**Kick-off: robotic press brake bending cell**

Our customers are sheet-metal subcontractors who can't staff a second bending shift. They want a press brake that a robot tends unattended, and that an operator can still use by day. One firm must answer for brake and robot alike, so we build both. Standard drives and hydraulics may be bought. We expect about 12 cells a year, at a works cost of €300,000 each.

**Work**
- Brake force 1,250 kN; bends up to 2.5 m long in steel sheet 1 to 3 mm thick. Bends over 1.5 m are done by hand.
- Robot blanks from 500 × 500 to 1,500 × 1,300 mm, up to 45 kg, stacked on EUR pallets (1,200 × 800 × 144 mm). They arrive oily and out of position.
- Parts up to 35 kg need bends from both faces.
- The robot carries 110 kg at its tool mounting, gripper included, because some customers bring their own grippers.
- Travel between the farthest stations within 10 s.

**Site**
- Standing equipment within 13 × 6.5 m, height 4.5 m, total 22 t.
- With the robot parked, 4 m of floor width in front of the brake stays free for people and pallet trucks.
- Workshop air up to 35 °C, dusty. Supply 400 V three-phase, 30 kW; compressed air at 6 bar.

**Interfaces**
- Punches with a 13 mm tang; dies with a 60 mm base.
- Robot tool mounting to ISO 9409-1-125-6-M10.
- EN 12622 for the brake and EN ISO 10218 for the robot. The site supplies the fence.

We are machine-tool builders with our own steel fabrication. Our lathes take work up to 300 mm across, and there is no money for hard tooling.

# The design

**What the loads come to**

The hardest bend is 3 mm steel over 2.5 m. In a 16 mm vee, sheet of 450 MPa needs (1 + 4 × 3 / 16) × 450 × 3² × 2,500 / 16 = 1,110 kN, inside the 1,250 kN rating. The arm must hold 110 kg, or 1,080 N; I take its centre 100 mm beyond the flange.

**Keeping the floor free**

A fixed robot can't serve stations spread over 10 m, and it would stand where the operator works. A floor track has the reach but blocks the same strip. I hang the arm from an overhead rail 2,100 mm in front of the bend line, which gives 8.85 m of travel.

Two frames carry the rail, 5,920 mm apart. Their 300 × 350 × 12 cantilevers hold it 2,540 mm ahead of the front columns. Unbraced, each would dip 1.5 mm as the estimated 1,600 kg of carriage, arm and load passes (FL³/3EI). That is too much for placing blanks, so a diagonal brace cuts the free overhang to 620 mm. Hollow sections keep the mass down.

The rail is a 400 × 400 × 16 tube. It sags about 0.5 mm at midspan and 0.9 mm with the carriage at the left end. Machining a whole 10 m girder would strain the cost aim, so seat bars are welded on, and on the finished beam only these are machined. Guide rails and racks stand against shoulders, and ledges on the carriage brackets rest on the guide blocks, so the arm doesn't hang by friction.

**Moving 1,600 kg along the cell**

A 30 N m servo, a 10:1 gearbox and a 95.5 mm pinion give 30 × 10 / 0.0477 × 0.88 = 5.5 kN. At 1.5 m/s the motor's 5 kW still leaves 2.9 kN, or 1.8 m/s². With the last 450 mm at each end held to 0.5 m/s, full travel takes about 8 s.

At full speed the load holds ½ × 1,600 × 1.5² = 1,800 J. Each end buffer absorbs 1,870 J. That is only 4% more, on an estimated mass and with the drive cut, so it isn't yet shown to be enough. Inductive switches trip 450 mm earlier.

**An arm that keeps its weight near the shoulder**

A motor and reducer at the elbow would add 65 kg, and 65 × 9.81 × 1.1 = 700 N m at the shoulder. Instead the third axis sits beside the second and works the forearm through a 300 mm crank and a link.

| Axis | Needed | Available |
|---|---|---|
| J1 | about 2,060 kg m² at full stretch | 4,400 N m: 110°/s in 0.9 s |
| J2 | about 3,600 N m, upper arm level | 35 × 200 × 0.85 = 5,950 N m |
| J3 | about 2,900 N m, forearm level | 5,100 N m |
| J4 | about 360 N m, wrist bent 90° | 470 N m at 15 rpm |
| J5 | about 360 N m | 4.8 × 126 × 38/30 × 0.8 = 610 N m |
| J6 | 130 N m, a 45 kg blank 300 mm off centre | 3.2 × 126 × 0.8 = 320 N m |

The needs rest on estimated link masses. J1 to J3 share one motor type, which saves cost and spares.

The link works hardest at the end of J3's travel. At 65° the crank's lever shrinks to 300 × cos 65° = 127 mm, so 2,900 N m puts 23 kN into the link. A bush carries each 30 mm link pin right up to its bearing, leaving a 12.5 mm lever: 23,000 × 12.5 / 2,650 = 108 MPa, or some 350 MPa at the reducer's 9,300 N m peak. That is comfortable for heat-treated 42CrMo4, which yields at about 750 MPa.

The J4 reducer's bearings see about 0.8 kN m of tilting from wrist and load, against 1.6 kN m allowed. At full stretch the arm tips the carriage with about 8 kN m, which puts some 13 kN on the worst of its four size 45 guide blocks.

**Making twelve arms a year**

Welding these hollow, curved links would take many fitted pieces, and permanent moulds are ruled out. Sand casting suits the volume and asks for draft, cored openings and stock on the machined faces. Base, turret, upper arm and crank are ductile iron. Link, elbow, forearm, wrist and tilt housing are A356 aluminium, since their weight loads the axes behind them.

The J3 motor adapter, 294 mm across, is turned. The J2 adapter is 324 mm, too large for our lathes, so it is milled. The two wrist covers are printed in PA12, which needs no mould.

**A brake that bends evenly**

C-shaped side frames let a long part run past them into a 370 mm throat; closed frames would not. Each takes 625 kN. Across the plain 1,050 × 50 mm section that gives 61 MPa of bending and 12 MPa of tension. Large radii ease the corners, where I estimate 180 MPa.

The ram is pushed near its ends, so its middle bows upward. A bed held at its ends would sag in the middle and widen the gap. The table therefore rests on two 200 mm pins, 265 mm either side of centre, and its ends drop as the ram's do. The scales stand on the bed, so frame stretch doesn't enter the reading.

Two 180 mm cylinders give 1,250 kN at 245 bar. A 28 l/min pump bends at 9 mm/s. Approaching at 150 mm/s by pump alone would take 460 l/min, far more than it delivers, so the cylinders fill from the tank behind them. Holding valves bolt directly to the cylinders, so no hose holds up the ram.

Frames, ram and table are flame-cut S355, ground only at seats and pin bores. Covers are folded sheet.

**Picking, squaring and turning blanks**

Magnets fan the stack and a sensor catches double sheets. An air ejector feeds ten 80 mm cups with ribbed lips, each holding 300 N level or, on dry sheet, 150 N sideways. The four inner cups cover 404 × 444 mm, for the smallest blanks. A tool changer takes customers' grippers.

A camera could find the blank's position, but oily sheet makes lighting fussy. A tilted table needs no electronics. Its slope slides a blank into a corner as long as friction stays below 0.515 / (0.528 + 0.675) = 0.43.

For the second face, a stand with eight cups on two arms holds the part while the robot changes sides. The upper arm moves 1,300 mm to suit the part. It runs on the same kind of screw module as the backgauge.

**Lines, assembly and service**

Cables and air run up a column, along the cantilever and through a chain of 235 mm radius to plugs in the arm's base. From there they pass through the hollow J1 reducer, the upper arm and the hollow J4 reducer. The cabinet's filter fan moves 250 m³/h, so 1 kW of drive losses warms the air by 12 K.

The brake is built first, then the gantry, the rail and the carriage. The arm is assembled on the ground and lifted to its bolts and dowels. Paired gauge holes set each joint's zero again after a motor change. At J5 the trunnion goes in before the reducer, while the open bore lets an anvil back the press fit.

**Check against the brief**

The model doesn't yet have two changes called for below: the added cups on the stand's lower arm, and the narrower grippers.

- **Force and bend length:** met by calculation for sheet of 450 MPa; stronger 3 mm sheet needs a wider vee at full length. The dies total 2,905 mm. Corner stress is to be tested, and the corners' fatigue life at 180 MPa worked out.
- **Tool load, 110 kg:** met statically on estimated masses. J4 turns at up to 32 rpm, but its 470 N m is rated at 15 rpm, so heavy loads must roll slowly.
- **Blanks, 45 kg:** grip met level, with 3,000 N against 441 N, but not upright on oily sheet. Dry, ten cups hold 3.4 times the largest blank's weight upright. A 3 mm blank 1,200 mm square covers only six, which hold 2.7 times its weight. Oil can cut the friction from 0.5 to 0.1, and ten plain cups would then hold 10 × 30 = 300 N against 441 N. The cups of gripper and stand therefore have ribbed lips, which press through the oil. Upright on oily sheet stays missed until their sideways hold is measured with oil, before release: the six must carry 333 N, or over 55 N each, before any margin. The largest blank's path past the stations is to be tested. Bending the smallest blanks is missed: the gripper's 1,180 × 1,235 mm frame stands out at least 325 mm past a 500 mm blank centred on the inner cups, and would meet the punch or die. Small blanks need a gripper that stays in front of the bend line.
- **Both faces, 35 kg:** missed for low or oily parts. Dry, the stand's eight cups hold 3.5 times the weight, but its arms close no nearer than 345 mm. A part under 430 mm high hangs on four cups, good for 20 kg, and one under 954 mm long covers fewer. Before release, the lower arm needs enough cups to carry even the lowest and shortest 35 kg part alone, and the robot needs a narrow gripper that holds such a part as firmly by the strip left free above that arm. At 5 kg a cup, 35 kg takes seven. Still to be worked out are how they and the gripper share so low a face, and how they keep a deep part from tipping.
- **Pallet and oily blanks:** the pallet fits. Squaring with oil is to be tested.
- **Travel, 10 s:** about 8 s on the rail, which leaves 2 s. A quarter turn of J1 takes up to 1.7 s at each end, so the arm must fold partly while it travels. A clear path for that is to be worked out, then timed.
- **Space:** met at 11.7 × 5.75 × 4.04 m.
- **Mass:** 18 to 20 t by estimate; to be weighed.
- **Free floor:** met, over 4.5 m between the operator's hanging panel and the parked gripper.
- **Supply, 30 kW:** not shown. The arm's 25 kW feed and the pump's 11 kW motor make 36 kW, so the controls must keep them from drawing full power together. At full force the pump needs over 11.4 kW from an 11 kW motor, so full-force strokes must be short.
- **Air, 6 bar:** not shown. The ejectors are rated at 6 bar, but regulator and hoses take some of that; the vacuum at the pressure left is to be worked out.
- **35 °C and dust:** about 47 °C inside the cabinet. Many servo drives lose rating above 40 °C, so they must be chosen for this heat, or the cabinet cooled; then both heat and dust are to be tested.
- **Tooling and flange sizes:** met, with holders for 13 mm tangs, a 60 mm die seat and six M10 on a 125 mm circle.
- **Standards:** to be assessed. Series holding valves, laser guards and two-channel control of the arm's brakes are provided.
- **Cost:** not costed; the parts list must be priced against the €300,000 before release. Sand castings, local milling and shared drives serve it.

Two more weak spots remain. The buffers can stop 1,660 kg from full speed, and only with the drive cut. The carriage alone may reach 700 kg, so the moving mass must be weighed and the top speed lowered if need be. The tilt housing's wall carries the whole tool load, and cast plainly it would hold a void of about 1 cm³. The foundry therefore sets an iron chill in the mould at that spot, and the first casting must be sectioned before release.

design.py (build123d, millimetres) builds the pieces and their assembly, and ends with product, the parts list, where each made piece names the folder of its shop programs. Part 1 of 7:

FILE: design.py
"""Overhead-rail bending cell: a 125 t press brake, an inverted six-axis arm on a 10 m rail, and its stations."""
import functools
import math
from bisect import bisect
from collections import defaultdict, namedtuple
from contextlib import contextmanager
from itertools import accumulate

from build123d import *


# ---------------------------------------------------------------- materials, finishes, threads
STEEL, SHEET, SHAFT, TOOL = "structural steel S355", "mild steel S235", "steel C45", "alloy steel 42CrMo4"
IRON, CAST_ALU, ALU, PROFILE = "ductile iron", "aluminium A356", "aluminium 6061-T6", "aluminium 6063-T6"
WHITE, GREY, DARK, BLACK = "#e9e7e7 paint", "#b4b2b2 paint", "#57575a paint", "#18181a paint"
RED, PRESS_RED, ZINC, BURNISHED = "#d20a0f paint", "#b40a0f paint", "zinc steel", "blackened steel"
PITCH = {3: 0.5, 4: 0.7, 5: 0.8, 6: 1, 8: 1.25, 10: 1.5, 12: 1.75, 16: 2, 20: 2.5, 24: 3}
CORE = {3: 2.5, 4: 3.3, 5: 4.2, 6: 5, 8: 6.8, 10: 8.5, 12: 10.2, 16: 14, 20: 17.5, 24: 21}
CLEAR = {3: 3.4, 4: 4.5, 5: 5.5, 6: 6.6, 8: 9, 10: 11, 12: 13.5, 16: 17.5, 20: 22, 24: 26}
HEAD = {3: 5.5, 4: 7, 5: 8.5, 6: 10, 8: 13, 10: 16, 12: 18, 16: 24, 20: 30}
KEY = {3: 2.5, 4: 3, 5: 4, 6: 5, 8: 6, 10: 8, 12: 10, 16: 14, 20: 17}
FLATS = {8: (13, 5.3), 10: (16, 6.4), 12: (18, 7.5), 16: (24, 10), 20: (30, 12.5), 24: (36, 15)}
RIVET_NUT = {5: (7, 13), 6: (9, 15), 8: (11, 18)}  # hole and length
RUN, SLIP, TIGHT, SNUG = 0.05, 0.15, 0.08, 0.02  # play of a running fit and of a large spigot; interference of a press fit, and of a bearing's or keyed hub's seat
LEAD, GAUGE_HOLE = 0.5, (6, 9)  # the lead-in of a seat; the holes that the arm is mastered by, across and deep
UP, DOWN, RIGHT, LEFT, BACK, FRONT = (0, 0, 1), (0, 0, -1), (1, 0, 0), (-1, 0, 0), (0, 1, 0), (0, -1, 0)
CUT, SIDES = Mode.SUBTRACT, (-1, 1)

# ---------------------------------------------------------------- the parts list
pieces, holes = {}, []


def listed(name, **facts):
    """Enters a piece in the parts list, with the threads that its function taps."""
    def enter(make):
        @functools.cache
        @functools.wraps(make)
        def build():
            holes.clear()
            shape = make()
            threads = [{"male": False, "d": h["tap"], "pitch": PITCH[h["tap"]], "from": list(h["at"]), "to": list(h["at"] + h["along"] * h["depth"])} for h in holes if "tap" in h]
            if threads:
                pieces[name]["threads"] = facts.get("threads", []) + threads
            return shape
        pieces[name] = dict(facts) if "bought" in facts else {"folder": make.__name__[5:], **facts}
        build.piece = name
        return build
    return enter


def made(name, material, finish, **more):
    return listed(name, material=material, finish=finish, **more)


def bought(name, sold_as, finish, grams, material="steel", **more):
    return listed(name, bought=sold_as, finish=finish, grams=grams, material=material, **more)


def part_of(label, finish, share, material="steel"):
    """A part of a bought unit that comes in several sizes; share is its part of the unit's mass."""
    def family(make):
        @functools.cache
        @functools.wraps(make)
        def build(size):
            return bought(f"{size.name} {label}", size.sold_as, finish or size.finish, round(1000 * size.kg * share), material)(lambda: make(size))()
        build.label = label
        return build
    return family


# ---------------------------------------------------------------- features, for use inside BuildPart
def face(z, origin=(0, 0, 0), x=None):
    """A work plane that looks along z."""
    return Plane(origin, x or (BACK if abs(z[0]) > 0.99 else RIGHT), z)


def level(z):
    return Plane.XY.offset(z)


def across(x):
    """The plane at x, drawn in (y, z)."""
    return Plane.YZ.offset(x)


def fore(y):
    """The plane at y that looks to the front, drawn in (x, z)."""
    return Plane.XZ.offset(-y)


def flip(plane):
    """The same plane seen from behind: its second coordinate changes sign."""
    return Plane(plane.origin, plane.x_dir, -plane.z_dir)


def polar(radius, angle):
    return radius * math.cos(math.radians(angle)), radius * math.sin(math.radians(angle))


def circle_of(count, pitch_circle, start=0, centre=(0, 0)):
    return [tuple(c + v for c, v in zip(centre, polar(pitch_circle / 2, start + 360 * k / count))) for k in range(count)]


def corners(u, v, centre=(0, 0)):
    return [(centre[0] + i * u, centre[1] + j * v) for i in SIDES for j in SIDES]


def row(count, pitch, middle=0):
    return [middle + (k - (count - 1) / 2) * pitch for k in range(count)]


def outline(points):
    """A closed outline through (u, v) or (u, v, corner radius)."""
    if sum(a[0] * b[1] - a[1] * b[0] for a, b in zip(points, [*points[1:], points[0]])) < 0:
        points = points[::-1]
    with BuildSketch(mode=Mode.PRIVATE) as sketch:
        Polygon(*[p[:2] for p in points], align=None)
        for p in points:
            if len(p) > 2 and p[2]:
                fillet(sketch.vertices().sort_by_distance((p[0], p[1], 0))[0], p[2])
    return sketch.sketch_local.face()


def oblong(u0, u1, v0, v1, r=0):
    return [(u0, v0, r), (u1, v0, r), (u1, v1, r), (u0, v1, r)]


def slab(points, z0, z1, on=Plane.XY, mode=Mode.ADD, taper=0):
    """An outline on a plane, extruded from z0 to z1."""
    extrude(on.offset(z0) * outline(points), abs(z1 - z0), dir=on.z_dir * math.copysign(1, z1 - z0), taper=taper, mode=mode)


def block(x0, x1, y0, y1, z0, z1, r=0, mode=Mode.ADD):
    slab(oblong(x0, x1, y0, y1, r), z0, z1, mode=mode)


def disc(d, z0, z1, on=Plane.XY, at=((0, 0),), mode=Mode.ADD):
    with Locations(on.offset((z0 + z1) / 2)), Locations(*at):
        Cylinder(d / 2, abs(z1 - z0), mode=mode)


def turned(profile, on=Plane.XY, mode=Mode.ADD):
    """A profile of (diameter, height) or (diameter, height, radius), revolved about the plane's normal."""
    half = Plane(on.origin, on.x_dir, -on.y_dir) * outline([(p[0] / 2, *p[1:]) for p in profile])
    revolve(half, Axis(on.origin, on.z_dir), mode=mode)


def sector(inner, outer, z0, z1, start, end, mode=Mode.ADD):
    """A part of a ring about z, between two radii and two angles."""
    upright = Plane((0, 0, 0), (*polar(1, start), 0), (*polar(1, start - 90), 0))
    revolve(upright * outline(oblong(inner, outer, z0, z1)), Axis.Z, end - start, mode=mode)


def sleeve(outside, inside, z0, z1, on=Plane.XY, mode=Mode.ADD):
    turned([(inside, z0), (outside, z0), (outside, z1), (inside, z1)], on, mode)


def tube(section, z0, z1):
    """A hollow section (wide, high, wall) along z, with the corner radii of EN 10219."""
    wide, high, wall = section
    block(-wide / 2, wide / 2, -high / 2, high / 2, z0, z1, 2 * wall)
    block(wall - wide / 2, wide / 2 - wall, wall - high / 2, high / 2 - wall, z0, z1, wall, CUT)


def mitred(section, length, start=0, end=0, bevel=0):
    """A hollow section from z = 0 to length, whose ends rise toward +x by these angles; the far end rises toward +y by bevel."""
    tube(section, -section[0], length + 2 * section[0])
    split(bisect_by=Plane((0, 0, 0), z_dir=(-math.tan(math.radians(start)), 0, 1)), keep=Keep.TOP)
    split(bisect_by=Plane((0, 0, length), z_dir=(-math.tan(math.radians(end)), -math.tan(math.radians(bevel)), 1)), keep=Keep.BOTTOM)


def folded(path, thick, z0, z1):
    """Sheet that lies left of a path in XY, with bends of one and a half thicknesses inside, from z0 to z1."""
    points = [Vector(*p) for p in path]
    ways = [(b - a).normalized() for a, b in zip(points, points[1:])]
    lefts = [Vector(-w.Y, w.X) for w in ways]
    shifts = [lefts[0], *((a + b) / (1 + a.dot(b)) for a, b in zip(lefts, lefts[1:])), lefts[-1]]
    turns = [0, *(math.copysign(1, a.cross(b).Z) for a, b in zip(ways, ways[1:])), 0]
    near = [(p.X, p.Y, abs(t) * thick * (2 + t / 2)) for p, t in zip(points, turns)]
    far = [((p + s * thick).X, (p + s * thick).Y, abs(t) * thick * (2 - t / 2)) for p, s, t in zip(points, shifts, turns)]
    slab(near + far[::-1], z0, z1)


def sink(points, d, depth, on, rim=0, point=False):
    """Takes out what a drill does: with a countersink of rim across, or with the drill's point."""
    if not rim and not point:
        return disc(d, -depth, 0, on, points, CUT)
    mouth = [(rim, 0), (d, (d - rim) / 2)] if rim else [(d, 0)]
    for p in points:
        turned([(0, 0), *mouth, (d, -depth), (0, -depth - 0.3 * d * point)], Plane(on.from_local_coords(p), on.x_dir, on.z_dir), CUT)


def drill(points, d, depth, on, **more):
    """Holes that go depth into a plane."""
    holes.extend({"at": on.from_local_coords(p), "along": -on.z_dir, "d": d, "depth": depth, **more} for p in points)
    sink(points, d, depth, on, more.get("rim", 0), more.get("blind", False) and d > 26)


def ream(points, d, depth, on, **more):
    drill(points, d, depth, on, ream=True, **more)


def dowel_holes(points, d, on):
    ream(points, d, d + 2, on, blind=True)


def gauge_hole(way, at, more=0):
    """Each link has one on both sides of a joint. A gauge with two pins enters both only at the joint's zero, where its encoder is then set."""
    ream([(0, 0)], GAUGE_HOLE[0], GAUGE_HOLE[1] + more, face(way, at), blind=True)


def lead_in(d, on, at=((0, 0),)):
    """The chamfer at the mouth of a bore that goes into a plane."""
    for p in at:
        turned([(0, 0), (d + 2 * LEAD, 0), (d, -LEAD), (0, -LEAD)], Plane(on.from_local_coords(p), on.x_dir, on.z_dir), CUT)


def clear(points, m, depth, on, sunk=0):
    """Clearance holes for screws of size m, counterbored by sunk."""
    drill(points, CLEAR[m], depth, on)
    if sunk:
        drill(points, HEAD[m] + 2, sunk, on, flat=True)


def tooling(points, depth, on):
    """Holes by which a casting is screwed down for milling."""
    drill(points, CLEAR[6], depth, on, tooling=True)


def countersink(points, m, depth, on):
    drill(points, CLEAR[m], depth, on, rim=2.24 * m)


def nut_holes(points, m, depth, on):
    """Holes for rivet nuts, where a wall is too thin to tap."""
    drill(points, RIVET_NUT[m][0], depth, on)


def tap(points, m, depth, on, blind=False):
    drill(points, m, depth, on, tap=m, blind=blind)
    if blind:
        sink(points, CORE[m], depth + 2 * PITCH[m], on)


# ---------------------------------------------------------------- flowing bodies, lofted through rows
def section(x, y0, y1, z0, z1, n, slope):
    """The outline across X at x. n: 2 an ellipse, 3 full, 6 nearly square. Both halves lean in from the middle by slope, the draft."""
    y, half, mid, edges = (y0 + y1) / 2, (y1 - y0) / 2, (z0 + z1) / 2, []
    for high in (z1 - mid, z0 - mid):
        lean = slope * abs(high)
        turns = [k * math.pi / 400 for k in range(401)]
        rise = [abs(math.sin(t)) ** (2 / n) if 0 < k < 400 else 0 for k, t in enumerate(turns)]
        fine = [Vector(x, y + (half - lean * r) * math.copysign(abs(math.cos(t)) ** (2 / n), math.cos(t)), mid + high * r) for t, r in zip(turns, rise)]
        run = [0, *accumulate((b - a).length for a, b in zip(fine, fine[1:]))]
        spots = [(bisect(run, s := run[-1] * k / 12) - 1, s) for k in range(1, 12)]
        points = [fine[0], *(fine[i] + (fine[i + 1] - fine[i]) * ((s - run[i]) / (run[i + 1] - run[i])) for i, s in spots), fine[-1]]
        ways = [Vector(0, -lean, way * high).normalized() * (run[-1] / 12) for way in (1, -1)]
        edges.append(Edge.make_spline(points, ways, parameters=list(range(13)), scale=False))
    return Wire(edges)


def even(rows, count=14):
    """Rows at even steps, on curves that pass through the given ones and never overshoot them."""
    steps = [b[0] - a[0] for a, b in zip(rows, rows[1:])]
    rates = [[(v - u) / h for u, v in zip(a, b)] for a, b, h in zip(rows, rows[1:], steps)]
    slopes = [rates[0], *([2 * p * q / (p + q) if p * q > 0 else 0 for p, q in zip(a, b)] for a, b in zip(rates, rates[1:])), rates[-1]]
    for i in range(count):
        s, k = i * sum(steps) / (count - 1), 0
        while k < len(steps) - 1 and s > steps[k]:
            s, k = s - steps[k], k + 1
        t, h = s / steps[k], steps[k]
        yield [(1 + 2 * t) * (1 - t) ** 2 * a + t * (1 - t) ** 2 * h * p + t * t * (3 - 2 * t) * b + t * t * (t - 1) * h * q for a, b, p, q in zip(rows[k], rows[k + 1], slopes[k], slopes[k + 1])]


def flowing(rows, on, draft=1.5):
    """A smooth solid along the plane's x, through rows (x, y0, y1, z0, z1, fullness)."""
    return Solid.make_loft([on * section(*r, math.tan(math.radians(draft))) for r in even(rows)])


# ---------------------------------------------------------------- standard screws
# Class 8.8, and 12.9 in the arm and on the guides. All that have no lock nut are set with medium threadlocker.
def make_cap_screw(m, length):
    """ISO 4762."""
    with BuildPart() as screw:
        turned([(0, -length), (m - 1.2, -length), (m, 0.6 - length), (m, 0), (HEAD[m], 0), (HEAD[m], 0.9 * m), (HEAD[m] - 0.2 * m, m), (0, m)])
        slab(circle_of(6, KEY[m] / math.cos(math.pi / 6)), 0.45 * m, m, mode=CUT)
    return screw.part


def make_bolt(m, length):
    """ISO 4017."""
    flats, high = FLATS[m]
    with BuildPart() as bolt:
        turned([(0, -length), (m - 1.2, -length), (m, 0.6 - length), (m, 0), (0, 0)])
        slab(circle_of(6, flats / math.cos(math.pi / 6)), 0, high)
    return bolt.part


def make_button_screw(m, length):
    """ISO 7380."""
    with BuildPart() as screw:
        turned([(0, -length), (m - 1.2, -length), (m, 0.6 - length), (m, 0), (1.75 * m, 0), (1.75 * m, 0.1 * m), (1.45 * m, 0.33 * m), (0.75 * m, 0.55 * m), (0, 0.55 * m)])
        slab(circle_of(6, 0.7 * m), 0.2 * m, m, mode=CUT)
    return screw.part


def make_sunk_screw(m, length):
    """ISO 10642."""
    with BuildPart() as screw:
        turned([(0, -length), (m - 1.2, -length), (m, 0.6 - length), (m, -0.62 * m), (2.24 * m, 0), (0, 0)])
        slab(circle_of(6, 0.7 * m), -0.4 * m, 0, mode=CUT)
    return screw.part


def make_set_screw(m, length):
    """ISO 4026."""
    with BuildPart() as screw:
        turned([(0, -length), (m - 1.2, -length), (m, 0.6 - length), (m, 0), (0, 0)])
        slab(circle_of(6, m / 2 / math.cos(math.pi / 6)), -0.4 * length, 0, mode=CUT)
    return screw.part


def make_dowel(d):
    """ISO 2338, twice as long as it is thick."""
    with BuildPart() as pin:
        turned([(0, 0), (d - 1, 0), (d, 1), (d, 2 * d - 1), (d - 1, 2 * d), (0, 2 * d)])
    return pin.part


DIAMOND_TIGHT, DIAMOND_PLAY = 0.01, 0.08


def make_diamond_pin(d):
    """A dowel whose free half is relieved to two lands."""
    shank, head, land = d + DIAMOND_TIGHT, d - DIAMOND_PLAY, d / 8
    with BuildPart() as pin:
        turned([(0, 0), (d - 1, 0), (shank, 1), (shank, d), (head, d), (head, 2 * d - 1), (d - 1, 2 * d), (0, 2 * d)])
        for side in SIDES:
            slab([(side * u, v) for u, v in ((land / 2, d / 2), (d / 3, 0), (land / 2, -d / 2), (d, -d / 2), (d, d / 2))], d, 2 * d, mode=CUT)
    return pin.part


CAP, BOLT, BUTTON, SUNK, SET = ("Cap screw", "ISO4762"), ("Bolt", "ISO4017"), ("Button screw", "ISO7380"), ("Sunk screw", "ISO10642"), ("Set screw", "ISO4026")


def hex_nut(m, flats, high, collar=0):
    with BuildPart() as nut:
        slab(circle_of(6, flats / math.cos(math.pi / 6)), 0, high)
        disc(flats - 0.5, 0, high + collar)
        disc(m, 0, high + collar, mode=CUT)
    return nut.part


@listed("Lock nut M5", bought="ISO7040 M5", finish=ZINC)
def make_lock_nut_m5():
    return hex_nut(5, 8, 4.7, 1.5)


@listed("Nut M12", bought="ISO4032 M12", finish=ZINC)
def make_nut_m12():
    return hex_nut(12, 18, 10.8)


def rivet_nut(m):  # its flush head and the bulge behind the wall are left off
    (outside, long), plain = RIVET_NUT[m], m
    with BuildPart() as nut:
        turned([(m + 0.3, 0), (outside, 0), (outside, 0.5 - long), (outside - 1, -long), (CORE[m], -long), (CORE[m], -plain), (m + 0.3, -plain)])
        tap([(0, 0)], m, long - plain, level(-plain))
    return nut.part


@bought("Rivet nut M5", "blind rivet nut M5, flush head", ZINC, 2)
def make_rivet_nut_m5():
    return rivet_nut(5)


@bought("Rivet nut M6", "blind rivet nut M6, flush head", ZINC, 4)
def make_rivet_nut_m6():
    return rivet_nut(6)


@bought("Rivet nut M8", "blind rivet nut M8, flush head", ZINC, 6)
def make_rivet_nut_m8():
    return rivet_nut(8)


# ---------------------------------------------------------------- the assembly plan: places, bodies, joins and order
places, bodies, joins, order = defaultdict(list), {"frame": []}, [], []
joints, stops, loops, couples, followers, drives, tools, cables, mounted, sockets = [], [], [], [], [], [], [], [], [], {}
bench = {"at": Location(), "body": "frame", "steps": order}


@contextmanager
def working(at=Location(), body=None):
    """Places that follow are measured from at, and belong to that body."""
    before = bench["at"], bench["body"]
    bench.update(at=before[0] * located(at), body=body or before[1])
    yield
    bench["at"], bench["body"] = before


@contextmanager
def group(name, way, travel):
    """A sub-assembly that is built aside, then brought in from way."""
    outer, bench["steps"] = bench["steps"], []
    yield
    name = f"{name} {len(outer) + 1}"
    order.append({"group": name, "steps": bench["steps"]})
    outer.append({"put": ["@" + name], "from": heading(way), "travel": travel})
    bench["steps"] = outer


def located(spot):
    return spot.location if isinstance(spot, Plane) else Pos(*spot) if isinstance(spot, tuple) else spot


def point(*xyz):
    return [round(v, 3) for v in (bench["at"] * Pos(*xyz)).position]


def heading(way):
    return [round(b - a, 5) for a, b in zip(bench["at"].position, (bench["at"] * Pos(*way)).position)]


def enter(piece, spot, body=None):
    name = getattr(piece, "piece", piece)
    places[name].append(bench["at"] * located(spot))
    bodies.setdefault(body or bench["body"], []).append(copy := f"{name}-{len(places[name])}")
    return copy


def step(copies, way, travel):
    bench["steps"].append({"put": list(copies), "from": heading(way), "travel": travel})


def put(piece, spot=Location(), way=UP, travel=100, body=None, **joined):
    """One copy, or one at each of a list of spots. weld=, press= and so on name what it is joined to."""
    copies = [enter(piece, s, body) for s in (spot if isinstance(spot, list) else [spot])]
    step(copies, way, travel)
    for kind, others in joined.items():
        joins.extend([copy, other, kind] for copy in copies for other in (others if isinstance(others, list) else [others]))
    return copies if isinstance(spot, list) else copies[0]


def unit(size, parts, spot, way, travel):
    """The parts of one bought unit, each (function, body) or (function, body, shift), go in together."""
    copies = [enter(f"{size.name} {p[0].label}", located(spot) * located(p[2] if len(p) > 2 else Location()), p[1]) for p in parts]
    step(copies, way, travel)
    return copies


def screws(kind, m, length, points, on, body=None, finish=ZINC, singly=False, travel=0):
    """Screws whose heads bear on a plane; singly, where they stand round something."""
    if singly:
        return [screws(kind, m, length, [p], on, body, finish, travel=travel)[0] for p in points]
    name = f"{kind[0]} M{m}x{length}"
    pieces.setdefault(name, {"bought": f"{kind[1]} M{m}x{length}", "finish": finish})
    return put(name, [located(on) * Pos(*p) for p in points], tuple(on.z_dir), travel or length + 5, body)


def dowels(d, points, on, holder, body=None):
    """One pin or two, pressed to half their length into a plane of the copy holder. The last is a diamond pin: its lands lie across
    the line to the round dowel, or else to the spigot at the plane's origin, so that their distance may scatter."""
    size, (u, v), (x, y) = f"{d}x{2 * d}", points[-1], points[0] if len(points) > 1 else (0, 0)
    if len(points) > 1:
        pieces.setdefault(f"Dowel {size}", {"bought": f"ISO2338 {size}", "finish": "steel"})
        put(f"Dowel {size}", located(on) * Pos(x, y, -d), tuple(on.z_dir), d + 5, body, press=holder)
    pieces.setdefault(f"Diamond pin {size}", {"bought": f"diamond locating pin {size}, hardened", "finish": "steel", "material": "steel", "grams": round(d ** 3 / 108)})
    put(f"Diamond pin {size}", located(on) * Pos(u, v, -d) * Rot(0, 0, math.degrees(math.atan2(v - y, u - x))), tuple(on.z_dir), d + 5, body, press=holder)


def rivet_nuts(m, points, on, wall):
    """Rivet nuts, set flush with a plane in the copy wall."""
    kind = {5: make_rivet_nut_m5, 6: make_rivet_nut_m6, 8: make_rivet_nut_m8}[m]
    return put(kind, [located(on) * Pos(*p) for p in points], tuple(on.z_dir), RIVET_NUT[m][1] + 5, crimp=wall)


def joint(name, kind, on, moves, at, axis, limits=None, **more):
    joints.append({"name": name, "type": kind, "on": on, "moves": moves, "at": point(*at), "axis": heading(axis), **({"range": list(limits)} if limits else {}), **more})


def slide(name, on, moves, at, axis, limits, by, ends=None, **drive):
    """A driven slide. by is its actuator's fixed and moving part, which meet at the ends of its travel unless ends names others."""
    joint(name, "slide", on, moves, at, axis, limits, **drive.pop("joint", {}))
    drives.append({"joint": name, "by": by, **drive})
    stops.extend({"joint": name, "at": end, "between": pair} for end, pair in zip(limits, ends or (by, by)))


def placed(name, shape):
    return [spot * shape for spot in places[name]]


# ================================================================ bought units: servos, reducers, bearings
Servo = namedtuple("Servo", "name sold_as finish kg frame length flange circle screw pilot shaft reach")
MAIN_SERVO = Servo("Main servo", "AC servo motor 400 V 5.5 kW 35 N m, 4000 rpm at most, with 24 V brake and absolute encoder", "#2c2d2f paint", 27, 175, 260, 18, 200, 12, 114.3, 35, 70)
RAIL_SERVO = Servo("Rail servo", "AC servo motor 400 V 5 kW 30 N m with 24 V brake and absolute encoder", GREY, 36, 175, 400, 18, 200, 12, 114.3, 35, 70)
ROLL_SERVO = Servo("J4 servo", "AC servo motor 400 V 2 kW 9.5 N m with 24 V brake and absolute encoder", "#3c4040 paint", 9, 130, 200, 12, 145, 8, 110, 24, 55)
TILT_SERVO = Servo("J5 servo", "AC servo motor 400 V 1.5 kW 4.8 N m with 24 V brake and absolute encoder", "#2c2d2f paint", 5, 100, 150, 10, 115, 8, 95, 19, 35)
TWIST_SERVO = Servo("J6 servo", "AC servo motor 400 V 1 kW 3.2 N m with 24 V brake and absolute encoder", "#2c2d2f paint", 3.5, 80, 150, 8, 90, 5, 70, 19, 35)
SOCKET_BACK, PILOT_HIGH = 36, 4  # the motor's socket from its rear end; the height of its pilot

Reducer = namedtuple("Reducer", "name sold_as finish kg ratio carrier length pilot seat flange thick case_bolts out_bolts hollow offset gear gear_span shaft")
J1_REDUCER = Reducer("J1 reducer", "sealed hollow cycloidal reducer 185:1, 4400 N m", RED, 62, 185, 285, 105, 335, 65, 390, 25, (12, 362, 12), (8, 230, 16), 70, 110, 48, (60, -176), 35)
J2_REDUCER = Reducer("J2 reducer", "sealed cycloidal reducer 200:1, 6800 N m at a mean 5 rpm, 12000 N m peak", RED, 46, 200, 230, 100, 280, 70, 325, 20, (16, 302, 12), (12, 180, 16), 0, 0, 52, (30, 100), 35)
J3_REDUCER = Reducer("J3 reducer", "sealed cycloidal reducer 185:1, 5100 N m at a mean 5 rpm, 9300 N m peak", RED, 38, 185, 200, 100, 250, 70, 295, 20, (12, 272, 12), (9, 150, 16), 0, 0, 52, (30, 100), 35)
J4_REDUCER = Reducer("J4 reducer", "sealed hollow cycloidal reducer 84:1, 470 N m at 15 rpm and 650 at a mean 5 rpm, 1200 N m peak, 1600 N m tilting", BURNISHED, 10, 84, 140, 70, 160, 35, 190, 25, (8, 175, 8), (6, 112, 10), 40, 42, 34, (69.5, 110), 22)
J5_REDUCER = Reducer("J5 reducer", "sealed cycloidal reducer 126:1, 650 N m", BURNISHED, 6, 126, 105, 63, 130, 40, 160, 15, (16, 146, 6), (10, 76, 10), 0, 0, 30, (20, 99), 19)
J6_REDUCER = Reducer("J6 reducer", "sealed cycloidal reducer 126:1, 350 N m", BURNISHED, 4.5, 126, 100, 60, 120, 35, 152, 17, (8, 138, 6), (8, 58, 8), 0, 0, 30, (20, 60), 19)
RECESS = 3  # depth of the recess that centres a link on a reducer's carrier

Bearing = namedtuple("Bearing", "name sold_as finish kg bore outside wide")
CRANK_BEARING = Bearing("Crank bearing", "sealed spherical roller bearing BS2-2211-2RS", "steel", 1, 55, 100, 31)
LINK_BEARING = Bearing("Link bearing", "sealed spherical roller bearing BS2-2206-2RS", "steel", 0.34, 30, 62, 25)
ELBOW_BEARING = Bearing("Elbow bearing", "sealed taper roller bearing 33010", "steel", 0.45, 50, 80, 24)
TILT_BEARING = Bearing("Tilt bearing", "ball bearing 6009-2RS", "steel", 0.24, 45, 75, 16)


def seat_of(bearing):
    """The bore that holds a bearing's outer ring, N7."""
    return bearing.outside - SNUG


def bolt_circle(bolts):
    count, pitch_circle, _ = bolts
    return circle_of(count, pitch_circle, 180 / count)


def motor_holes(servo, centre=(0, 0), turn=0):
    return circle_of(4, servo.circle, 45 + turn, centre)


def dowel_of(reducer):
    return 10 if reducer.carrier > 150 else 6


def carrier_dowel(reducer):
    """Where the dowel stands that clocks a link on a reducer's carrier, clear of the input gear."""
    return [((reducer.carrier / 2 - dowel_of(reducer) - 2) * (-1 if reducer.offset else 1), 0)]


def case_dowel(reducer):
    return [(reducer.case_bolts[1] / 2, 0)]


KEY_WIDE = {19: 6, 24: 8, 35: 10}  # DIN 6885


def key_top(shaft):
    """From a shaft's axis to the back of its key."""
    return shaft / 2 + 0.4 * KEY_WIDE[shaft]


def keyed_shaft(shaft, root, tip):
    """A chamfered shaft end. Its parallel key stops short of the tip, so that the shaft has entered when the key feels for its way."""
    key, way = KEY_WIDE[shaft], math.copysign(1, tip - root)
    turned([(0, root), (shaft, root), (shaft, tip - way), (shaft - 2, tip), (0, tip)])
    slab([(-key / 2, root), (key / 2, root), (key / 2, tip - 3 * way, key / 2 - 0.1), (-key / 2, tip - 3 * way, key / 2 - 0.1)], 0, -key_top(shaft), Plane.XZ)


def keyed_bore(shaft, mouth, floor, play=-SNUG):
    """A bore with a lead-in and a keyway: a light press fit for a hub that is fitted on the bench, or a slip fit for a motor that is plugged in."""
    key, bore, way = KEY_WIDE[shaft] + max(play, 0), shaft + play, math.copysign(1, floor - mouth)
    turned([(0, mouth), (bore + 2, mouth), (bore, mouth + way), (bore, floor), (0, floor)], mode=CUT)
    block(-key / 2, key / 2, 0, shaft / 2 + 0.4 * key + 0.2, mouth, floor, mode=CUT)


def hex_socket(flats, mouth, floor, funnel, turn=0):
    """The socket for a hexagon shaft, behind a cone that gathers its tip."""
    slab(circle_of(6, (flats + 0.1) / math.cos(math.pi / 6), turn), mouth, floor, mode=CUT)
    turned([(0, mouth), (funnel, mouth), (flats - 2, mouth + math.copysign(funnel - flats, floor - mouth)), (0, mouth + math.copysign(funnel - flats, floor - mouth))], mode=CUT)


def stations(servo):
    """Along a motor: the front bearing's end, the stator, the rear bearing, the brake's end, the encoder."""
    return [round(servo.length * f) for f in (0.12, 0.17, 0.57, 0.62, 0.68, 0.82, 0.86, 0.96)]


def socket_top(servo):
    return servo.frame / 2 + round(servo.frame / 11)


@part_of("housing", None, 0.3, "aluminium")
def make_servo_housing(servo):
    half, cut = servo.frame / 2, (servo.circle - HEAD[servo.screw]) / 2 - 1.5
    land, room, s = cut * math.sqrt(2) - half, round(0.8 * servo.frame), stations(servo)
    with BuildPart() as housing:
        block(-half, half, -half, half, 0, servo.flange, servo.frame / 10)
        slab([(half, land), (land, half), (-land, half), (-half, land), (-half, -land), (-land, -half), (land, -half), (half, -land)], servo.flange, servo.length)
        disc(servo.pilot - RUN, -PILOT_HIGH, 0)
        block(-0.7 * land, 0.7 * land, half - 1, socket_top(servo), servo.length - SOCKET_BACK - 14, servo.length - SOCKET_BACK + 14, 2)
        disc(servo.shaft + 1 + 2 * RUN, -PILOT_HIGH, s[4], mode=CUT)
        disc(room, s[0], s[3], mode=CUT)
        disc(room, s[4], s[7], mode=CUT)
        disc(15 if servo.frame > 150 else 13, -socket_top(servo), 4 - socket_top(servo), Plane.XZ, [(0, servo.length - SOCKET_BACK)], CUT)  # the keyed socket
        clear(motor_holes(servo), servo.screw, servo.flange, level(servo.flange))
    return housing.part


@part_of("stator", "copper", 0.36)
def make_servo_stator(servo):
    s = stations(servo)
    with BuildPart() as stator:
        sleeve(round(0.8 * servo.frame), round(0.48 * servo.frame) + 1, s[1], s[2])
    return stator.part


@part_of("rotor", "steel", 0.23)
def make_servo_rotor(servo):
    s, journal, core = stations(servo), servo.shaft + 1, round(0.48 * servo.frame)
    with BuildPart() as rotor:
        turned([(0, -PILOT_HIGH), (journal, -PILOT_HIGH), (journal, s[0] + RUN), (journal + 8, s[0] + RUN), (journal + 8, s[1]), (core, s[1]), (core, s[2]),
                (journal + 8, s[2]), (journal + 8, s[3] - RUN), (journal, s[3] - RUN), (journal, s[5]), (9, s[5]), (9, s[7] - 4), (0, s[7] - 4)])
        keyed_shaft(servo.shaft, -PILOT_HIGH, -servo.reach)
    return rotor.part


@part_of("brake", BURNISHED, 0.1)
def make_servo_brake(servo):
    s = stations(servo)
    with BuildPart() as brake:
        sleeve(round(0.7 * servo.frame), servo.shaft + 1.4, s[4], s[5])
    return brake.part


@part_of("encoder", "green plastic", 0.01, "PBT-GF30")
def make_servo_encoder(servo):
    s = stations(servo)
    with BuildPart() as encoder:
        sleeve(48, 9.4, s[6], s[7])
    return encoder.part


def race(reducer):
    """A reducer's main bearings: outside diameter, width, and where the first and the second begin."""
    wide = round(reducer.length / 5)
    return reducer.carrier + round(0.6 * (reducer.pilot - reducer.carrier)), wide, 15, reducer.length - 4 - wide


@part_of("case", None, 0.26)
def make_reducer_case(reducer):
    r, outside = reducer, race(reducer)[0]
    with BuildPart() as case:
        turned([(outside, 8), (r.pilot - RUN - 1, 8), (r.pilot - RUN, 8.5), (r.pilot - RUN, r.seat), (r.flange, r.seat), (r.flange, r.seat + r.thick), (r.pilot - RUN, r.seat + r.thick),
                (r.pilot - RUN, r.length - 0.5), (r.pilot - RUN - 1, r.length), (r.carrier + 2, r.length), (r.carrier + 2, r.length - 4), (outside, r.length - 4)])
        if r is J4_REDUCER:  # the lug that bears the input gear
            slab([(r.offset, r.length + 2), (r.carrier / 2 + 1, r.length + 2), (r.carrier / 2 + 1, r.length - 2), (r.pilot / 2 - 2, r.length - 2), (r.pilot / 2 - 2, r.length + 8), (r.offset, r.length + 8)], -12, 12, Plane.XZ)
            disc(r.gear + 5, r.length + 2, r.length + 8, at=[(r.offset, 0)])
            disc(r.gear - 6 + 2 * RUN, r.length + 2, r.length + 8, at=[(r.offset, 0)], mode=CUT)
        (tap if r is J4_REDUCER else clear)(bolt_circle(r.case_bolts), r.case_bolts[2], r.thick, level(r.seat + r.thick))
        drill(case_dowel(r), dowel_of(r) + RUN, r.thick, level(r.seat + r.thick))
    return case.part


@part_of("carrier", "steel", 0.63)
def make_reducer_carrier(reducer):
    """The output carrier with its crank shafts and the two cycloid discs, drawn as one."""
    r, (outside, wide, first, second) = reducer, race(reducer)
    d, m, bore = r.carrier - RUN, r.out_bolts[2], r.hollow and r.hollow + RUN
    with BuildPart() as carrier:
        turned([(bore, 0), (d - 1, 0), (d, 0.5), (d, first + wide + RUN), (outside - 2, first + wide + RUN), (outside - 2, second - RUN), (d, second - RUN), (d, r.length - 1), (bore, r.length - 1)])
        low, high = sorted(r.gear_span)
        if r is not J4_REDUCER:
            disc(r.gear + 2 * RUN, low - RUN, r.length if high >= r.length else high + RUN, at=[(r.offset, 0)], mode=CUT)
            disc(r.gear + 6 + 2 * RUN, 34 - RUN, 46 + RUN, at=[(r.offset, 0)], mode=CUT)
        if r is J6_REDUCER:
            tap(bolt_circle(r.out_bolts), m, 16, flip(Plane.XY), blind=True)
        else:
            clear(bolt_circle(r.out_bolts), m, r.length - 1, level(r.length - 1), sunk=m + 1)
        drill(carrier_dowel(r), dowel_of(r) + RUN, dowel_of(r) + 2, flip(Plane.XY))
    return carrier.part


@part_of("input gear", "steel", 0.02)
def make_reducer_gear(reducer):
    r, (inner, outer) = reducer, reducer.gear_span
    with BuildPart() as gear:
        if r is J4_REDUCER:
            disc(r.gear, inner, outer)
            sleeve(r.gear, r.gear - 6, r.length + 2 - RUN, r.length + 8 + RUN, mode=CUT)
            hex_socket(r.shaft, outer, outer - 30, r.gear - 2, 30)
        else:
            disc(r.gear, inner, min(outer, r.length + 15))
            disc(r.gear + 6, 34, 46)
        if r is J5_REDUCER:
            keyed_shaft(r.shaft, r.length + 15, outer)
        elif r is not J4_REDUCER:
            keyed_bore(r.shaft, outer, outer + {J1_REDUCER: 65, J6_REDUCER: -21}.get(r, -42), RUN)
    return gear.part


@part_of("main bearing", "steel", 0.044)
def make_reducer_bearing(reducer):
    outside, wide = race(reducer)[:2]
    with BuildPart() as bearing:
        sleeve(outside, reducer.carrier + RUN, 0, wide)
    return bearing.part


@part_of("lip seal", "#5a3a28 rubber", 0.002, "rubber FKM")
def make_reducer_seal(reducer):
    outside, d = race(reducer)[0], reducer.carrier
    with BuildPart() as seal:
        turned([(outside, 8), (outside, 15), (outside - 3, 15), (outside - 3, 10), (d + 4, 10), (d + 3, 14), (d, 13), (d + 2, 8)])
    return seal.part


def groove(bearing):
    middle = (bearing.bore + bearing.outside) / 2
    return middle - 4, middle + 4, bearing.wide / 4, 3 * bearing.wide / 4


@part_of("inner ring", None, 0.45)
def make_inner_ring(bearing):
    b, (low, high, z0, z1) = bearing, groove(bearing)
    with BuildPart() as ring:
        turned([(b.bore, 0), (low, 0), (low, z0), (high, z0), (high, z1), (low, z1), (low, b.wide), (b.bore, b.wide)])
    return ring.part


@part_of("outer ring", None, 0.55)
def make_outer_ring(bearing):
    b, (low, high, z0, z1) = bearing, groove(bearing)
    low, high, z0, z1 = low + 2 * RUN, high + 2 * RUN, z0 - RUN, z1 + RUN
    with BuildPart() as ring:
        turned([(b.outside, 0), (low, 0), (low, z0), (high, z0), (high, z1), (low, z1), (low, b.wide), (b.outside, b.wide)])
    return ring.part


def note_socket(rotor, servo, on, body):
    """Where a motor's cable ends, and the way that it arrives."""
    sockets[rotor] = body, point(*on.from_local_coords((0, socket_top(servo) - 4, servo.length - SOCKET_BACK))), heading(tuple(-on.y_dir))


def fit_servo(servo, on, fixed, rotor, long):
    """A servo on a plane that looks away from what it drives, with its four screws. Its keyed shaft slides into the greased bore of the input gear. Gives the housing and the rotor."""
    parts = unit(servo, [(make_servo_housing, fixed), (make_servo_rotor, rotor), (make_servo_stator, fixed), (make_servo_brake, fixed), (make_servo_encoder, fixed)], on, tuple(on.z_dir), servo.reach + 20)
    screws(CAP, servo.screw, long, motor_holes(servo), on.offset(servo.flange), fixed)
    note_socket(rotor, servo, on, fixed)
    joint(rotor, "hinge", fixed, rotor, tuple(on.origin + on.z_dir * 10), tuple(on.z_dir))
    return parts[:2]


def fit_reducer(reducer, on, fixed, moving, rotor, way, travel=130):
    """A reducer whose output face lies on a plane that looks toward its input. Gives the carrier and the input gear."""
    first, second = race(reducer)[2:]
    return unit(reducer, [(make_reducer_carrier, moving), (make_reducer_gear, rotor, (reducer.offset, 0, 0)), (make_reducer_case, fixed), (make_reducer_seal, fixed),
                          (make_reducer_bearing, fixed, (0, 0, first)), (make_reducer_bearing, fixed, (0, 0, second))], on, way, travel)[:2]


def fit_bearing(bearing, on, housing, outer_body, inner_body):
    """A bearing pressed into a housing, from the side that the plane looks to. Gives the inner ring."""
    outer, inner = unit(bearing, [(make_outer_ring, outer_body), (make_inner_ring, inner_body)], on, tuple(on.z_dir), 80)
    joins.append([outer, housing, "press"])
    return inner


def geared(name, rotor, motor, gearing, ratio, rated, peak, speed, **more):
    """rated is the motor's torque through the gearing at 0.8 to 0.85, or the reducer's if that is less; peak is the reducer's."""
    couples.append({"follows": rotor, "drive": name, "ratio": ratio, "between": [gearing[1], gearing[0]], "unit": True})
    drives.append({"joint": name, "by": motor, "rated": rated, "peak": peak, "speed": speed, "brake": True, **more})


Sold = namedtuple("Sold", "name sold_as finish kg")


Plug = namedtuple("Plug", "name sold_as finish kg section")


def plug_for(name, section, finish="black plastic"):
    return Plug(name, "ribbed plug for tube {:g} x {:g} x {:g}".format(*section), finish, section[0] * section[1] * 6e-6, section)


def ribbed_plug(section):
    wide, high, wall = section
    ribs = wall - SNUG
    slab(centred(wide, high, 2 * wall), 0, 3)
    slab(centred(wide - 2 * ribs, high - 2 * ribs, wall + SNUG), -12, 0)
    slab(centred(wide - 2 * wall - 5, high - 2 * wall - 5, wall), -12, 0, mode=CUT)


@part_of("plug", None, 1, "LDPE")
def make_tube_plug(plug):
    with BuildPart() as cap:
        ribbed_plug(plug.section)
    return cap.part


def plugs(plug, tubes, *ends):
    """Closes each tube at these places along its z: 0 or less is its start."""
    for copy in tubes:
        name, _, count = copy.rpartition("-")
        for z in ends:
            end = Plane(bench["at"].inverse() * places[name][int(count) - 1] * Pos(0, 0, z))
            end = end if z > 0 else flip(end)
            joins.append([*unit(plug, [(make_tube_plug, bench["body"])], end, tuple(end.z_dir), 20), copy, "press"])


def edge_guard(wide, high, wall):
    """A grommet for an oblong window."""
    with BuildPart() as ring:
        slab(centred(wide + 8, high + 8, 16), 0, 2)
        slab(centred(wide + 0.6, high + 0.6, 12.3), -wall - 3, 0)
        slab(centred(wide - 6, high - 6, 9), -wall - 3, 2, mode=CUT)
    return ring.part


def grommet(hole, wall, bore=0):
    bore = bore or hole - 8
    with BuildPart() as ring:
        turned([(bore, 3, 1), (hole + 12, 3, 1), (hole + 12, 0), (1.02 * hole, 0), (1.02 * hole, -wall - 2), (hole - 2, -wall - 5), (bore, -wall - 5)])
    return ring.part


@bought("Earth stud", "weld-on earth stud M8 with its washers and nuts", "brass", 25)
def make_earth_stud():
    with BuildPart() as stud:
        turned([(0, 0), (18, 0), (18, 4), (8, 4), (8, 16), (0, 16)])
        slab(circle_of(6, 15), 6, 12.5)
    return stud.part


def earth_stud(name, on, holder):
    """A stud of its own for a protective conductor, and where that ends."""
    put(make_earth_stud, on, tuple(on.z_dir), 30, weld=holder)
    sockets[name] = bench["body"], point(*on.from_local_coords((0, 0, 16))), heading(tuple(-on.z_dir))


def plate(points, thick, bores=(), taps=(), m=0):
    """A flat piece with clearance holes or tapped holes of one size."""
    slab(points, 0, thick)
    if bores:
        clear(bores, m, thick, level(thick))
    if taps:
        tap(taps, m, thick, level(thick))


def length_of(section, long):
    with BuildPart() as bar:
        tube(section, 0, long)
    return bar.part


def centred(wide, high, r=0):
    return oblong(-wide / 2, wide / 2, -high / 2, high / 2, r)


def shifted(points, u, v):
    return [(p[0] + u, p[1] + v, *p[2:]) for p in points]


def mirrored(points):
    """Points of a plane, as the plane's other side sees them."""
    return [(p[0], -p[1], *p[2:]) for p in points]


def both_ways(half):
    """An outline from its right half."""
    return half + [(-p[0], *p[1:]) for p in half[::-1]]


def outward(side, x):
    """The plane at x that looks to that side, drawn in (y, side * z)."""
    return face((side, 0, 0), (x, 0, 0))


# ================================================================ main sizes of the cell
RAIL_Y, ARM_X, BASE_Z = -2100, 4100, 3000  # the J1 axis, and the face that the arm hangs from
BASE_BOLTS, BASE_DOWELS = corners(262, 185) + corners(243, 250), [(s * 262, s * 130) for s in SIDES]


# ================================================================ the gantry: two frames and the rail
FRAME_X, COLUMN_Y, COLUMN, TOP_Z = 2960, (615, 1700), (300, 350, 12), 3600
FLOOR_PLATE, FOOT_PLATE, FOOT_BOLTS = (800, 800, 30), (560, 600, 35), corners(225, 245) + [(0, -245), (0, 245), (-225, 0), (225, 0)]
ANCHORS = corners(355, 355) + circle_of(4, 710)  # for M24 chemical anchors, against 90 kN of uplift at a rear column
FOOT_Z, GUSSET_T, JACK = FLOOR_PLATE[2] + FOOT_PLATE[2], 15, (70, 100, 40)
CAP_PLATE, CAP_SCREWS, CABLE_HOLE = (430, 600, 25), corners(185, 85) + corners(185, 255), 80
JOINT_PLATE, JOINT_BOLTS = (360, 360, 20), corners(145, 140) + [(-145, 0), (145, 0)]
BRACE, BRACE_Z, TIE, HATCH_Z, HATCH_SCREWS = (200, 200, 8), 1680, (200, 250, 8), 270, corners(95, 70)
CANTILEVER_Y, END_T, NOSE_GUSSET_Y = (-2290, 1960), 10, -2090
NOSE_PLATE, NOSE_BOLTS = (860, 520, 20), [(x, -232) for x in row(8, 105)] + [(x, 232) for x in (-367, -262, 262, 367)]
EYES_Y = (-1240, 270, 405)
BEAM, BEAM_X, BEAM_Z = (400, 400, 16), (-5160, 4920), 3360
BEAM_HALF = (BEAM_X[1] - BEAM_X[0]) / 2  # two lengths, butt welded
BEAM_UNDER, BEAM_SIDE = BEAM_Z - BEAM[1] / 2, BEAM[0] / 2
SEAT, GUIDE_Z, GUIDE_PITCH, GUIDE_HOLES = (70, 20), 3228, 105, 32
GUIDE_LONG, GUIDE_HIGH, BLOCK_HIGH, BLOCK_WIDE, BLOCK_SCREWS = GUIDE_PITCH * GUIDE_HOLES, 38, 60, 120, corners(40, 50)
GUIDE_WIDE, SHOULDER_HIGH, SEAT_STOCK, SEAT_LONG = 45, 7, 3, 16 * GUIDE_PITCH  # each rail stands on a shoulder of its seat, which is milled on the welded beam
RACK_Y, RACK, RACK_PITCH, RACK_TEETH, PINION_TEETH, RACK_HOLES = 140, (30, 29), 10, 200, 30, 8  # module 3 helical has a pitch of 10 along the rack
RACK_LONG, PINION_D = RACK_TEETH * RACK_PITCH, round(PINION_TEETH * RACK_PITCH / math.pi, 2)
BUFFER, BUFFER_STROKE, BUFFER_SCREWS, STOP_BLOCK, STOP_X, BUFFER_Z = (64, 210), 50, corners(45, 24), (120, 76, 120), (-5120, 4880), 3120
TRAY_Y, TRAY_Z, TRAY_T, TRAY_START, TRAY_LONG, TRAY_HOLES = (-2640, -2364), (3445, 3565), 2.5, -4560, 3270, 33
CHAIN_Y, CHAIN_T, CHAIN_CHEEK, CHAIN_R, CHAIN_FIXED, CHAIN_BEND, CHAIN_END = (-2626, -2376), 60, 22, 235, -150, 5040, (4230, 4400)
CHAIN_SCREWS, STOP_SCREWS, STOP_IN, STOP_SUNK = [(0, -114), (0, 114)], corners(22, 23), 40, 27
GLIDE_LONG, GLIDE_FEET, GLIDE_BARS = TRAY_LONG // 3, (-400, 400), 4  # left of the chain's fixed end its upper run glides on these
TRAY_WINDOW, WINDOW_X, WINDOW_Z = (200, 44), -540, 3479  # the cables come in through the tray's inner wall, far under the carriage's duct
CHAIN = Sold("Cable chain", "energy chain 250 x 60, R 235, with a cable clamp at each end", "#39393b plastic", 30)
GUIDE = Sold("Guide", "profile rail guide size 45 with wiper-sealed flange blocks", "steel", 35)
SHOCK_ABSORBER = Sold("Buffer", "hydraulic shock absorber 64 x 50 stroke, 1870 N m, with rear flange", BURNISHED, 3.6)

RACK_SET = Sold("Rack set", f"rack and pinion set, module 3 helical, hardened: racks of {RACK_TEETH} teeth, pinion of {PINION_TEETH}", "steel", 12)


@made("Floor plate", STEEL, GREY)
def make_floor_plate():
    with BuildPart() as flat:
        plate(centred(*FLOOR_PLATE[:2], 10), FLOOR_PLATE[2], ANCHORS, FOOT_BOLTS, 24)
    return flat.part


@made("Jack block", STEEL, GREY)
def make_jack_block():
    """Carries the bolt that shifts a column into line."""
    with BuildPart() as flat:
        plate(oblong(-JACK[0] / 2, JACK[0] / 2, 0, JACK[1] / 2), JACK[2], taps=[(0, 20)], m=20)
    return flat.part


@made("Foot plate", STEEL, GREY)
def make_foot_plate():
    with BuildPart() as flat:
        plate(centred(*FOOT_PLATE[:2], 40), FOOT_PLATE[2], FOOT_BOLTS, m=24)
    return flat.part


@made("Foot gusset", STEEL, GREY)
def make_foot_gusset():
    with BuildPart() as flat:
        plate([(15, 0), (115, 0), (115, 20), (20, 220), (0, 220), (0, 15)], GUSSET_T)
    return flat.part


COLUMN_LONG = TOP_Z - 2 * CAP_PLATE[2] - FOOT_Z


@made("Front column", STEEL, WHITE)
def make_front_column():
    with BuildPart() as column:
        tube(COLUMN, 0, COLUMN_LONG)
        side = face(RIGHT, (COLUMN[0] / 2, 0, HATCH_Z - FOOT_Z))
        drill([(0, 0)], CABLE_HOLE, COLUMN[2], side)
        tap(HATCH_SCREWS, 8, COLUMN[2], side)
        drill([(0, 0)], CABLE_HOLE, COLUMN[2], face(BACK, (0, COLUMN[1] / 2, HATCH_Z - FOOT_Z + 80)))
    return column.part


@made("Rear column", STEEL, WHITE)
def make_rear_column():
    with BuildPart() as column:
        tube(COLUMN, 0, COLUMN_LONG)
    return column.part


@bought("Large grommet", "push-in grommet 80", "black rubber", 30, "rubber EPDM")
def make_large_grommet():
    return grommet(CABLE_HOLE, COLUMN[2])


@bought("Small grommet", "push-in grommet 40", "black rubber", 8, "rubber EPDM")
def make_small_grommet():
    return grommet(40, DUCT[2])


@made("Hatch", SHEET, GREY)
def make_hatch():
    with BuildPart() as flat:
        plate(centred(280, 200, 20), 3, HATCH_SCREWS, m=8)
    return flat.part


def cap_plate(**bolts):
    with BuildPart() as flat:
        plate(centred(*CAP_PLATE[:2], 10), CAP_PLATE[2], m=20, **bolts)
        disc(CABLE_HOLE, 0, CAP_PLATE[2], mode=CUT)
    return flat.part


@made("Column cap", STEEL, WHITE)
def make_column_cap():
    return cap_plate(bores=CAP_SCREWS)


@made("Cantilever pad", STEEL, WHITE)
def make_cantilever_pad():
    return cap_plate(taps=CAP_SCREWS)


@made("Joint plate", STEEL, GREY)
def make_joint_plate():
    with BuildPart() as flat:
        plate(centred(*JOINT_PLATE[:2], 15), JOINT_PLATE[2], JOINT_BOLTS, m=20)
    return flat.part


@made("Joint pad", STEEL, GREY)
def make_joint_pad():
    with BuildPart() as flat:
        plate(centred(*JOINT_PLATE[:2], 15), JOINT_PLATE[2], taps=JOINT_BOLTS, m=20)
    return flat.part


BRACE_Y = COLUMN_Y[0] - COLUMN[1] / 2 - 2 * JOINT_PLATE[2]
BRACE_RISE = TOP_Z - 2 * JOINT_PLATE[2] - BRACE_Z
TIE_LONG = COLUMN_Y[1] - COLUMN_Y[0] - COLUMN[1] - 4 * JOINT_PLATE[2]


@made("Brace", STEEL, WHITE)
def make_brace():
    with BuildPart() as brace:
        mitred(BRACE, BRACE_RISE * math.sqrt(2), 45, -45)
    return brace.part


@made("Brace handle", STEEL, GREY)
def make_brace_handle():
    with BuildPart() as flat:
        plate([(-170, 0), (-135, 0), (-55, 80, 20), (55, 80, 20), (135, 0), (170, 0), (65, 105, 40), (-65, 105, 40)], 20)
    return flat.part


@made("Tie", STEEL, WHITE)
def make_tie():
    with BuildPart() as tie:
        tube(TIE, 0, TIE_LONG)
    return tie.part


FEED_Y = -2200  # where the cables leave the cantilever


@made("Cantilever", STEEL, WHITE)
def make_cantilever():
    with BuildPart() as beam:
        tube(COLUMN, 0, CANTILEVER_Y[1] - CANTILEVER_Y[0])
        drill([(0, 0)], CABLE_HOLE, COLUMN[2], face(BACK, (0, COLUMN[1] / 2, COLUMN_Y[0] - CANTILEVER_Y[0])))
        drill([(0, 0)], CABLE_HOLE, COLUMN[2], face(LEFT, (-COLUMN[0] / 2, 90, FEED_Y - CANTILEVER_Y[0])))
    return beam.part


@made("Cantilever end", STEEL, WHITE)
def make_cantilever_end():
    with BuildPart() as flat:
        plate(centred(*COLUMN[:2], 2 * COLUMN[2]), END_T)
    return flat.part


@made("Nose", STEEL, GREY)
def make_nose():
    with BuildPart() as flat:
        plate([(-330, 0), (330, 0), (162, COLUMN[1], 25), (-162, COLUMN[1], 25)], END_T)
    return flat.part


@made("Nose gusset", STEEL, GREY)
def make_nose_gusset():
    with BuildPart() as flat:
        plate([(15, 0), (165, 0), (165, 15), (15, 285), (0, 285), (0, 15)], GUSSET_T)
    return flat.part


@made("Nose plate", STEEL, WHITE)
def make_nose_plate():
    with BuildPart() as flat:
        plate(centred(*NOSE_PLATE[:2], 10), NOSE_PLATE[2], NOSE_BOLTS, m=20)
    return flat.part


@made("Beam pad", STEEL, GREY)
def make_beam_pad():
    with BuildPart() as flat:
        plate(centred(*NOSE_PLATE[:2], 10), NOSE_PLATE[2], taps=NOSE_BOLTS, m=20)
    return flat.part


@bought("Lifting eye", "weld-on lifting eye 3 t", "#9a5a2c paint", 700)
def make_lifting_eye():
    with BuildPart() as eye:
        disc(50, 0, 16)
        with Locations(fore(0) * Pos(0, 46)):
            Torus(34, 10)
    return eye.part


@made("Rail beam", STEEL, DARK)
def make_rail_beam():
    with BuildPart() as beam:
        tube(BEAM, 0, BEAM_HALF)
        tap(shifted(STOP_SCREWS, 0, STOP_X[0] - BEAM_X[0] + STOP_IN), 16, BEAM[2], fore(-BEAM[1] / 2))
    return beam.part


@made("Beam end", STEEL, GREY)
def make_beam_end():
    with BuildPart() as flat:
        plate(centred(*BEAM[:2], 2 * BEAM[2]), END_T)
    return flat.part


def seat_bar(long, pitch, m, wide):
    """Milled and drilled on the welded beam, from stock that takes up the tube's bow. Its shoulder backs a rail or rack that is so wide."""
    with BuildPart() as bar:
        block(-SEAT[0] / 2, SEAT[0] / 2, 0, SEAT[1], -long / 2, long / 2)
        block(wide / 2, SEAT[0] / 2, SEAT[1], SEAT[1] + SHOULDER_HIGH, -long / 2, long / 2)
        tap([(0, z) for z in row(round(long / pitch), pitch)], m, SEAT[1], face(BACK, (0, SEAT[1], 0)))
    return bar.part


@made("Guide seat", STEEL, DARK)
def make_guide_seat():
    return seat_bar(SEAT_LONG, GUIDE_PITCH, 12, GUIDE_WIDE)


@made("Rack seat", STEEL, DARK)
def make_rack_seat():
    return seat_bar(RACK_LONG, RACK_LONG / RACK_HOLES, 8, RACK[0])


CAM_STRIP = (50, 25, 4460)


@made("Cam strip", STEEL, GREY)
def make_cam_strip():
    """A limit switch runs off it 450 before each buffer; from there the rail is held to 0.5 m/s. If it comes faster, the brake stops it in 380, delay included."""
    with BuildPart() as bar:
        block(-CAM_STRIP[0] / 2, CAM_STRIP[0] / 2, 0, CAM_STRIP[1], 0, CAM_STRIP[2])
    return bar.part


def rail_section(play=0):
    half, waist = GUIDE_WIDE / 2 + play, 17 + play
    side = [(half, -play), (half, 12 - play), (waist, 17 - play / 2), (waist, 23 - play / 2), (half, 28 - play), (half, GUIDE_HIGH + play)]
    return side + [(-u, v) for u, v in side[::-1]]


def guide_rail(count):
    with BuildPart() as rail:
        slab(rail_section(), -count * GUIDE_PITCH / 2, count * GUIDE_PITCH / 2, Plane.YZ)
        clear([(x, 0) for x in row(count, GUIDE_PITCH)], 12, GUIDE_HIGH, level(GUIDE_HIGH), sunk=17)
    return rail.part


@part_of("rail", "steel", 1)
def make_guide_rail(_):
    return guide_rail(GUIDE_HOLES)


@part_of("block", "#8b8d8f paint", 0.08)
def make_guide_block(_):
    with BuildPart() as carriage:
        slab(both_ways([(43, 10), (43, 40), (BLOCK_WIDE / 2, 40), (BLOCK_WIDE / 2, BLOCK_HIGH)]), -70, 70, Plane.YZ)
        slab(rail_section(RUN), -70, 70, Plane.YZ, CUT)
        tap(BLOCK_SCREWS, 12, 20, level(BLOCK_HIGH))
    return carriage.part


def rack_holes():
    return [(x, 0) for x in row(RACK_HOLES, RACK_LONG / RACK_HOLES)]


@part_of("rack", "steel", 1)
def make_rack(_):
    with BuildPart() as rack:
        block(-RACK_LONG / 2, RACK_LONG / 2, -RACK[0] / 2, RACK[0] / 2, 0, RACK[1])
        clear(rack_holes(), 8, RACK[1], level(RACK[1]), sunk=9)
    return rack.part


@part_of("pinion", "steel", 0.13)
def make_pinion(_):
    with BuildPart() as pinion:
        disc(PINION_D - 1, 0, RACK[1] - 1)
        keyed_bore(35, 0, RACK[1])
    return pinion.part


@made("Stop block", STEEL, GREY)
def make_stop_block():
    under = BEAM_UNDER - STOP_BLOCK[1] - BUFFER_Z
    with BuildPart() as flat:
        slab(oblong(-STOP_BLOCK[0] / 2, STOP_BLOCK[0] / 2, under, BEAM_UNDER - BUFFER_Z), 0, STOP_BLOCK[2])
        tap(BUFFER_SCREWS, 8, 16, level(STOP_BLOCK[2]), blind=True)
        clear(shifted(STOP_SCREWS, 0, STOP_IN), 16, STOP_BLOCK[1], fore(under), sunk=STOP_SUNK)
    return flat.part


@part_of("body", None, 0.85)
def make_buffer_body(_):
    """Takes the 1600 kg of carriage, arm and load from the full 1.5 m/s, with 43 kN. The blocks are still on their rails at the end of its stroke."""
    d, long = BUFFER
    with BuildPart() as body:
        slab(centred(110, 70, 6), 0, 12)
        turned([(0, 12), (d, 12), (d, long - BUFFER_STROKE - 20), (d - 4, long - BUFFER_STROKE - 18), (0, long - BUFFER_STROKE - 18)])
        disc(25, 15, long, mode=CUT)
        clear(BUFFER_SCREWS, 8, 12, level(12))
    return body.part


@part_of("plunger", "chrome", 0.15)
def make_buffer_plunger(_):
    d, long = BUFFER
    with BuildPart() as plunger:
        turned([(0, 15 + BUFFER_STROKE), (25, 15 + BUFFER_STROKE), (25, long - 18), (d - 6, long - 18), (d - 6, long, 4), (0, long)])
    return plunger.part


TRAY_PATH = [(TRAY_Y[0], TRAY_Z[1]), (TRAY_Y[0], TRAY_Z[0]), (TRAY_Y[1], TRAY_Z[0]), (TRAY_Y[1], TRAY_Z[1])]


@made("Chain tray", "galvanised steel DX51D", "#c2c1c1 paint")
def make_chain_tray():
    screwed = [CHAIN_FIXED + 40 - TRAY_START - TRAY_LONG] + [x + u for x in row(3, GLIDE_LONG, TRAY_LONG / 2) for u in GLIDE_FEET]
    with BuildPart() as tray:
        folded(shifted(TRAY_PATH, -TRAY_Y[0], -TRAY_Z[0]), TRAY_T, 0, TRAY_LONG)
        drill([(58, -z) for z in row(TRAY_HOLES, 98, TRAY_LONG / 2)], 14, TRAY_T, outward(-1, 0))
        clear([(sum(CHAIN_Y) / 2 + y - TRAY_Y[0], z) for _, y in CHAIN_SCREWS for z in screwed], 6, TRAY_T, Plane.XZ)
        slab(shifted(centred(*TRAY_WINDOW[::-1], 12), WINDOW_Z - TRAY_Z[0], WINDOW_X - TRAY_START - TRAY_LONG), 0, -TRAY_T, across(TRAY_Y[1] - TRAY_Y[0]), CUT)
    return tray.part


@bought("Tray grommet", "edge grommet for a window 200 x 44", "black rubber", 25, "rubber EPDM")
def make_tray_grommet():
    return edge_guard(*TRAY_WINDOW, TRAY_T)


@bought("Glide bar", "glide bar for energy chains 60 high, aluminium with a polyethylene face, on two feet", "aluminium", 1000, "aluminium")
def make_glide_bar():
    half = CHAIN_CHEEK / 2
    with BuildPart() as bar:
        block(0.5 - GLIDE_LONG / 2, GLIDE_LONG / 2 - 0.5, -half, half, CHAIN_T - 12, CHAIN_T)
        for x in GLIDE_FEET:
            block(x - 15, x + 15, -half + 2, half - 2, 0, CHAIN_T - 12)
        tap([(x, 0) for x in GLIDE_FEET], 6, 16, flip(Plane.XY), blind=True)
    return bar.part


@made("Tray bracket", STEEL, GREY)
def make_tray_bracket():
    with BuildPart() as flat:
        reach = RAIL_Y - BEAM_SIDE - TRAY_Y[0]
        plate([(-110, 0), (-60, 10 - reach, 15), (60, 10 - reach, 15), (110, 0)], 10)
    return flat.part
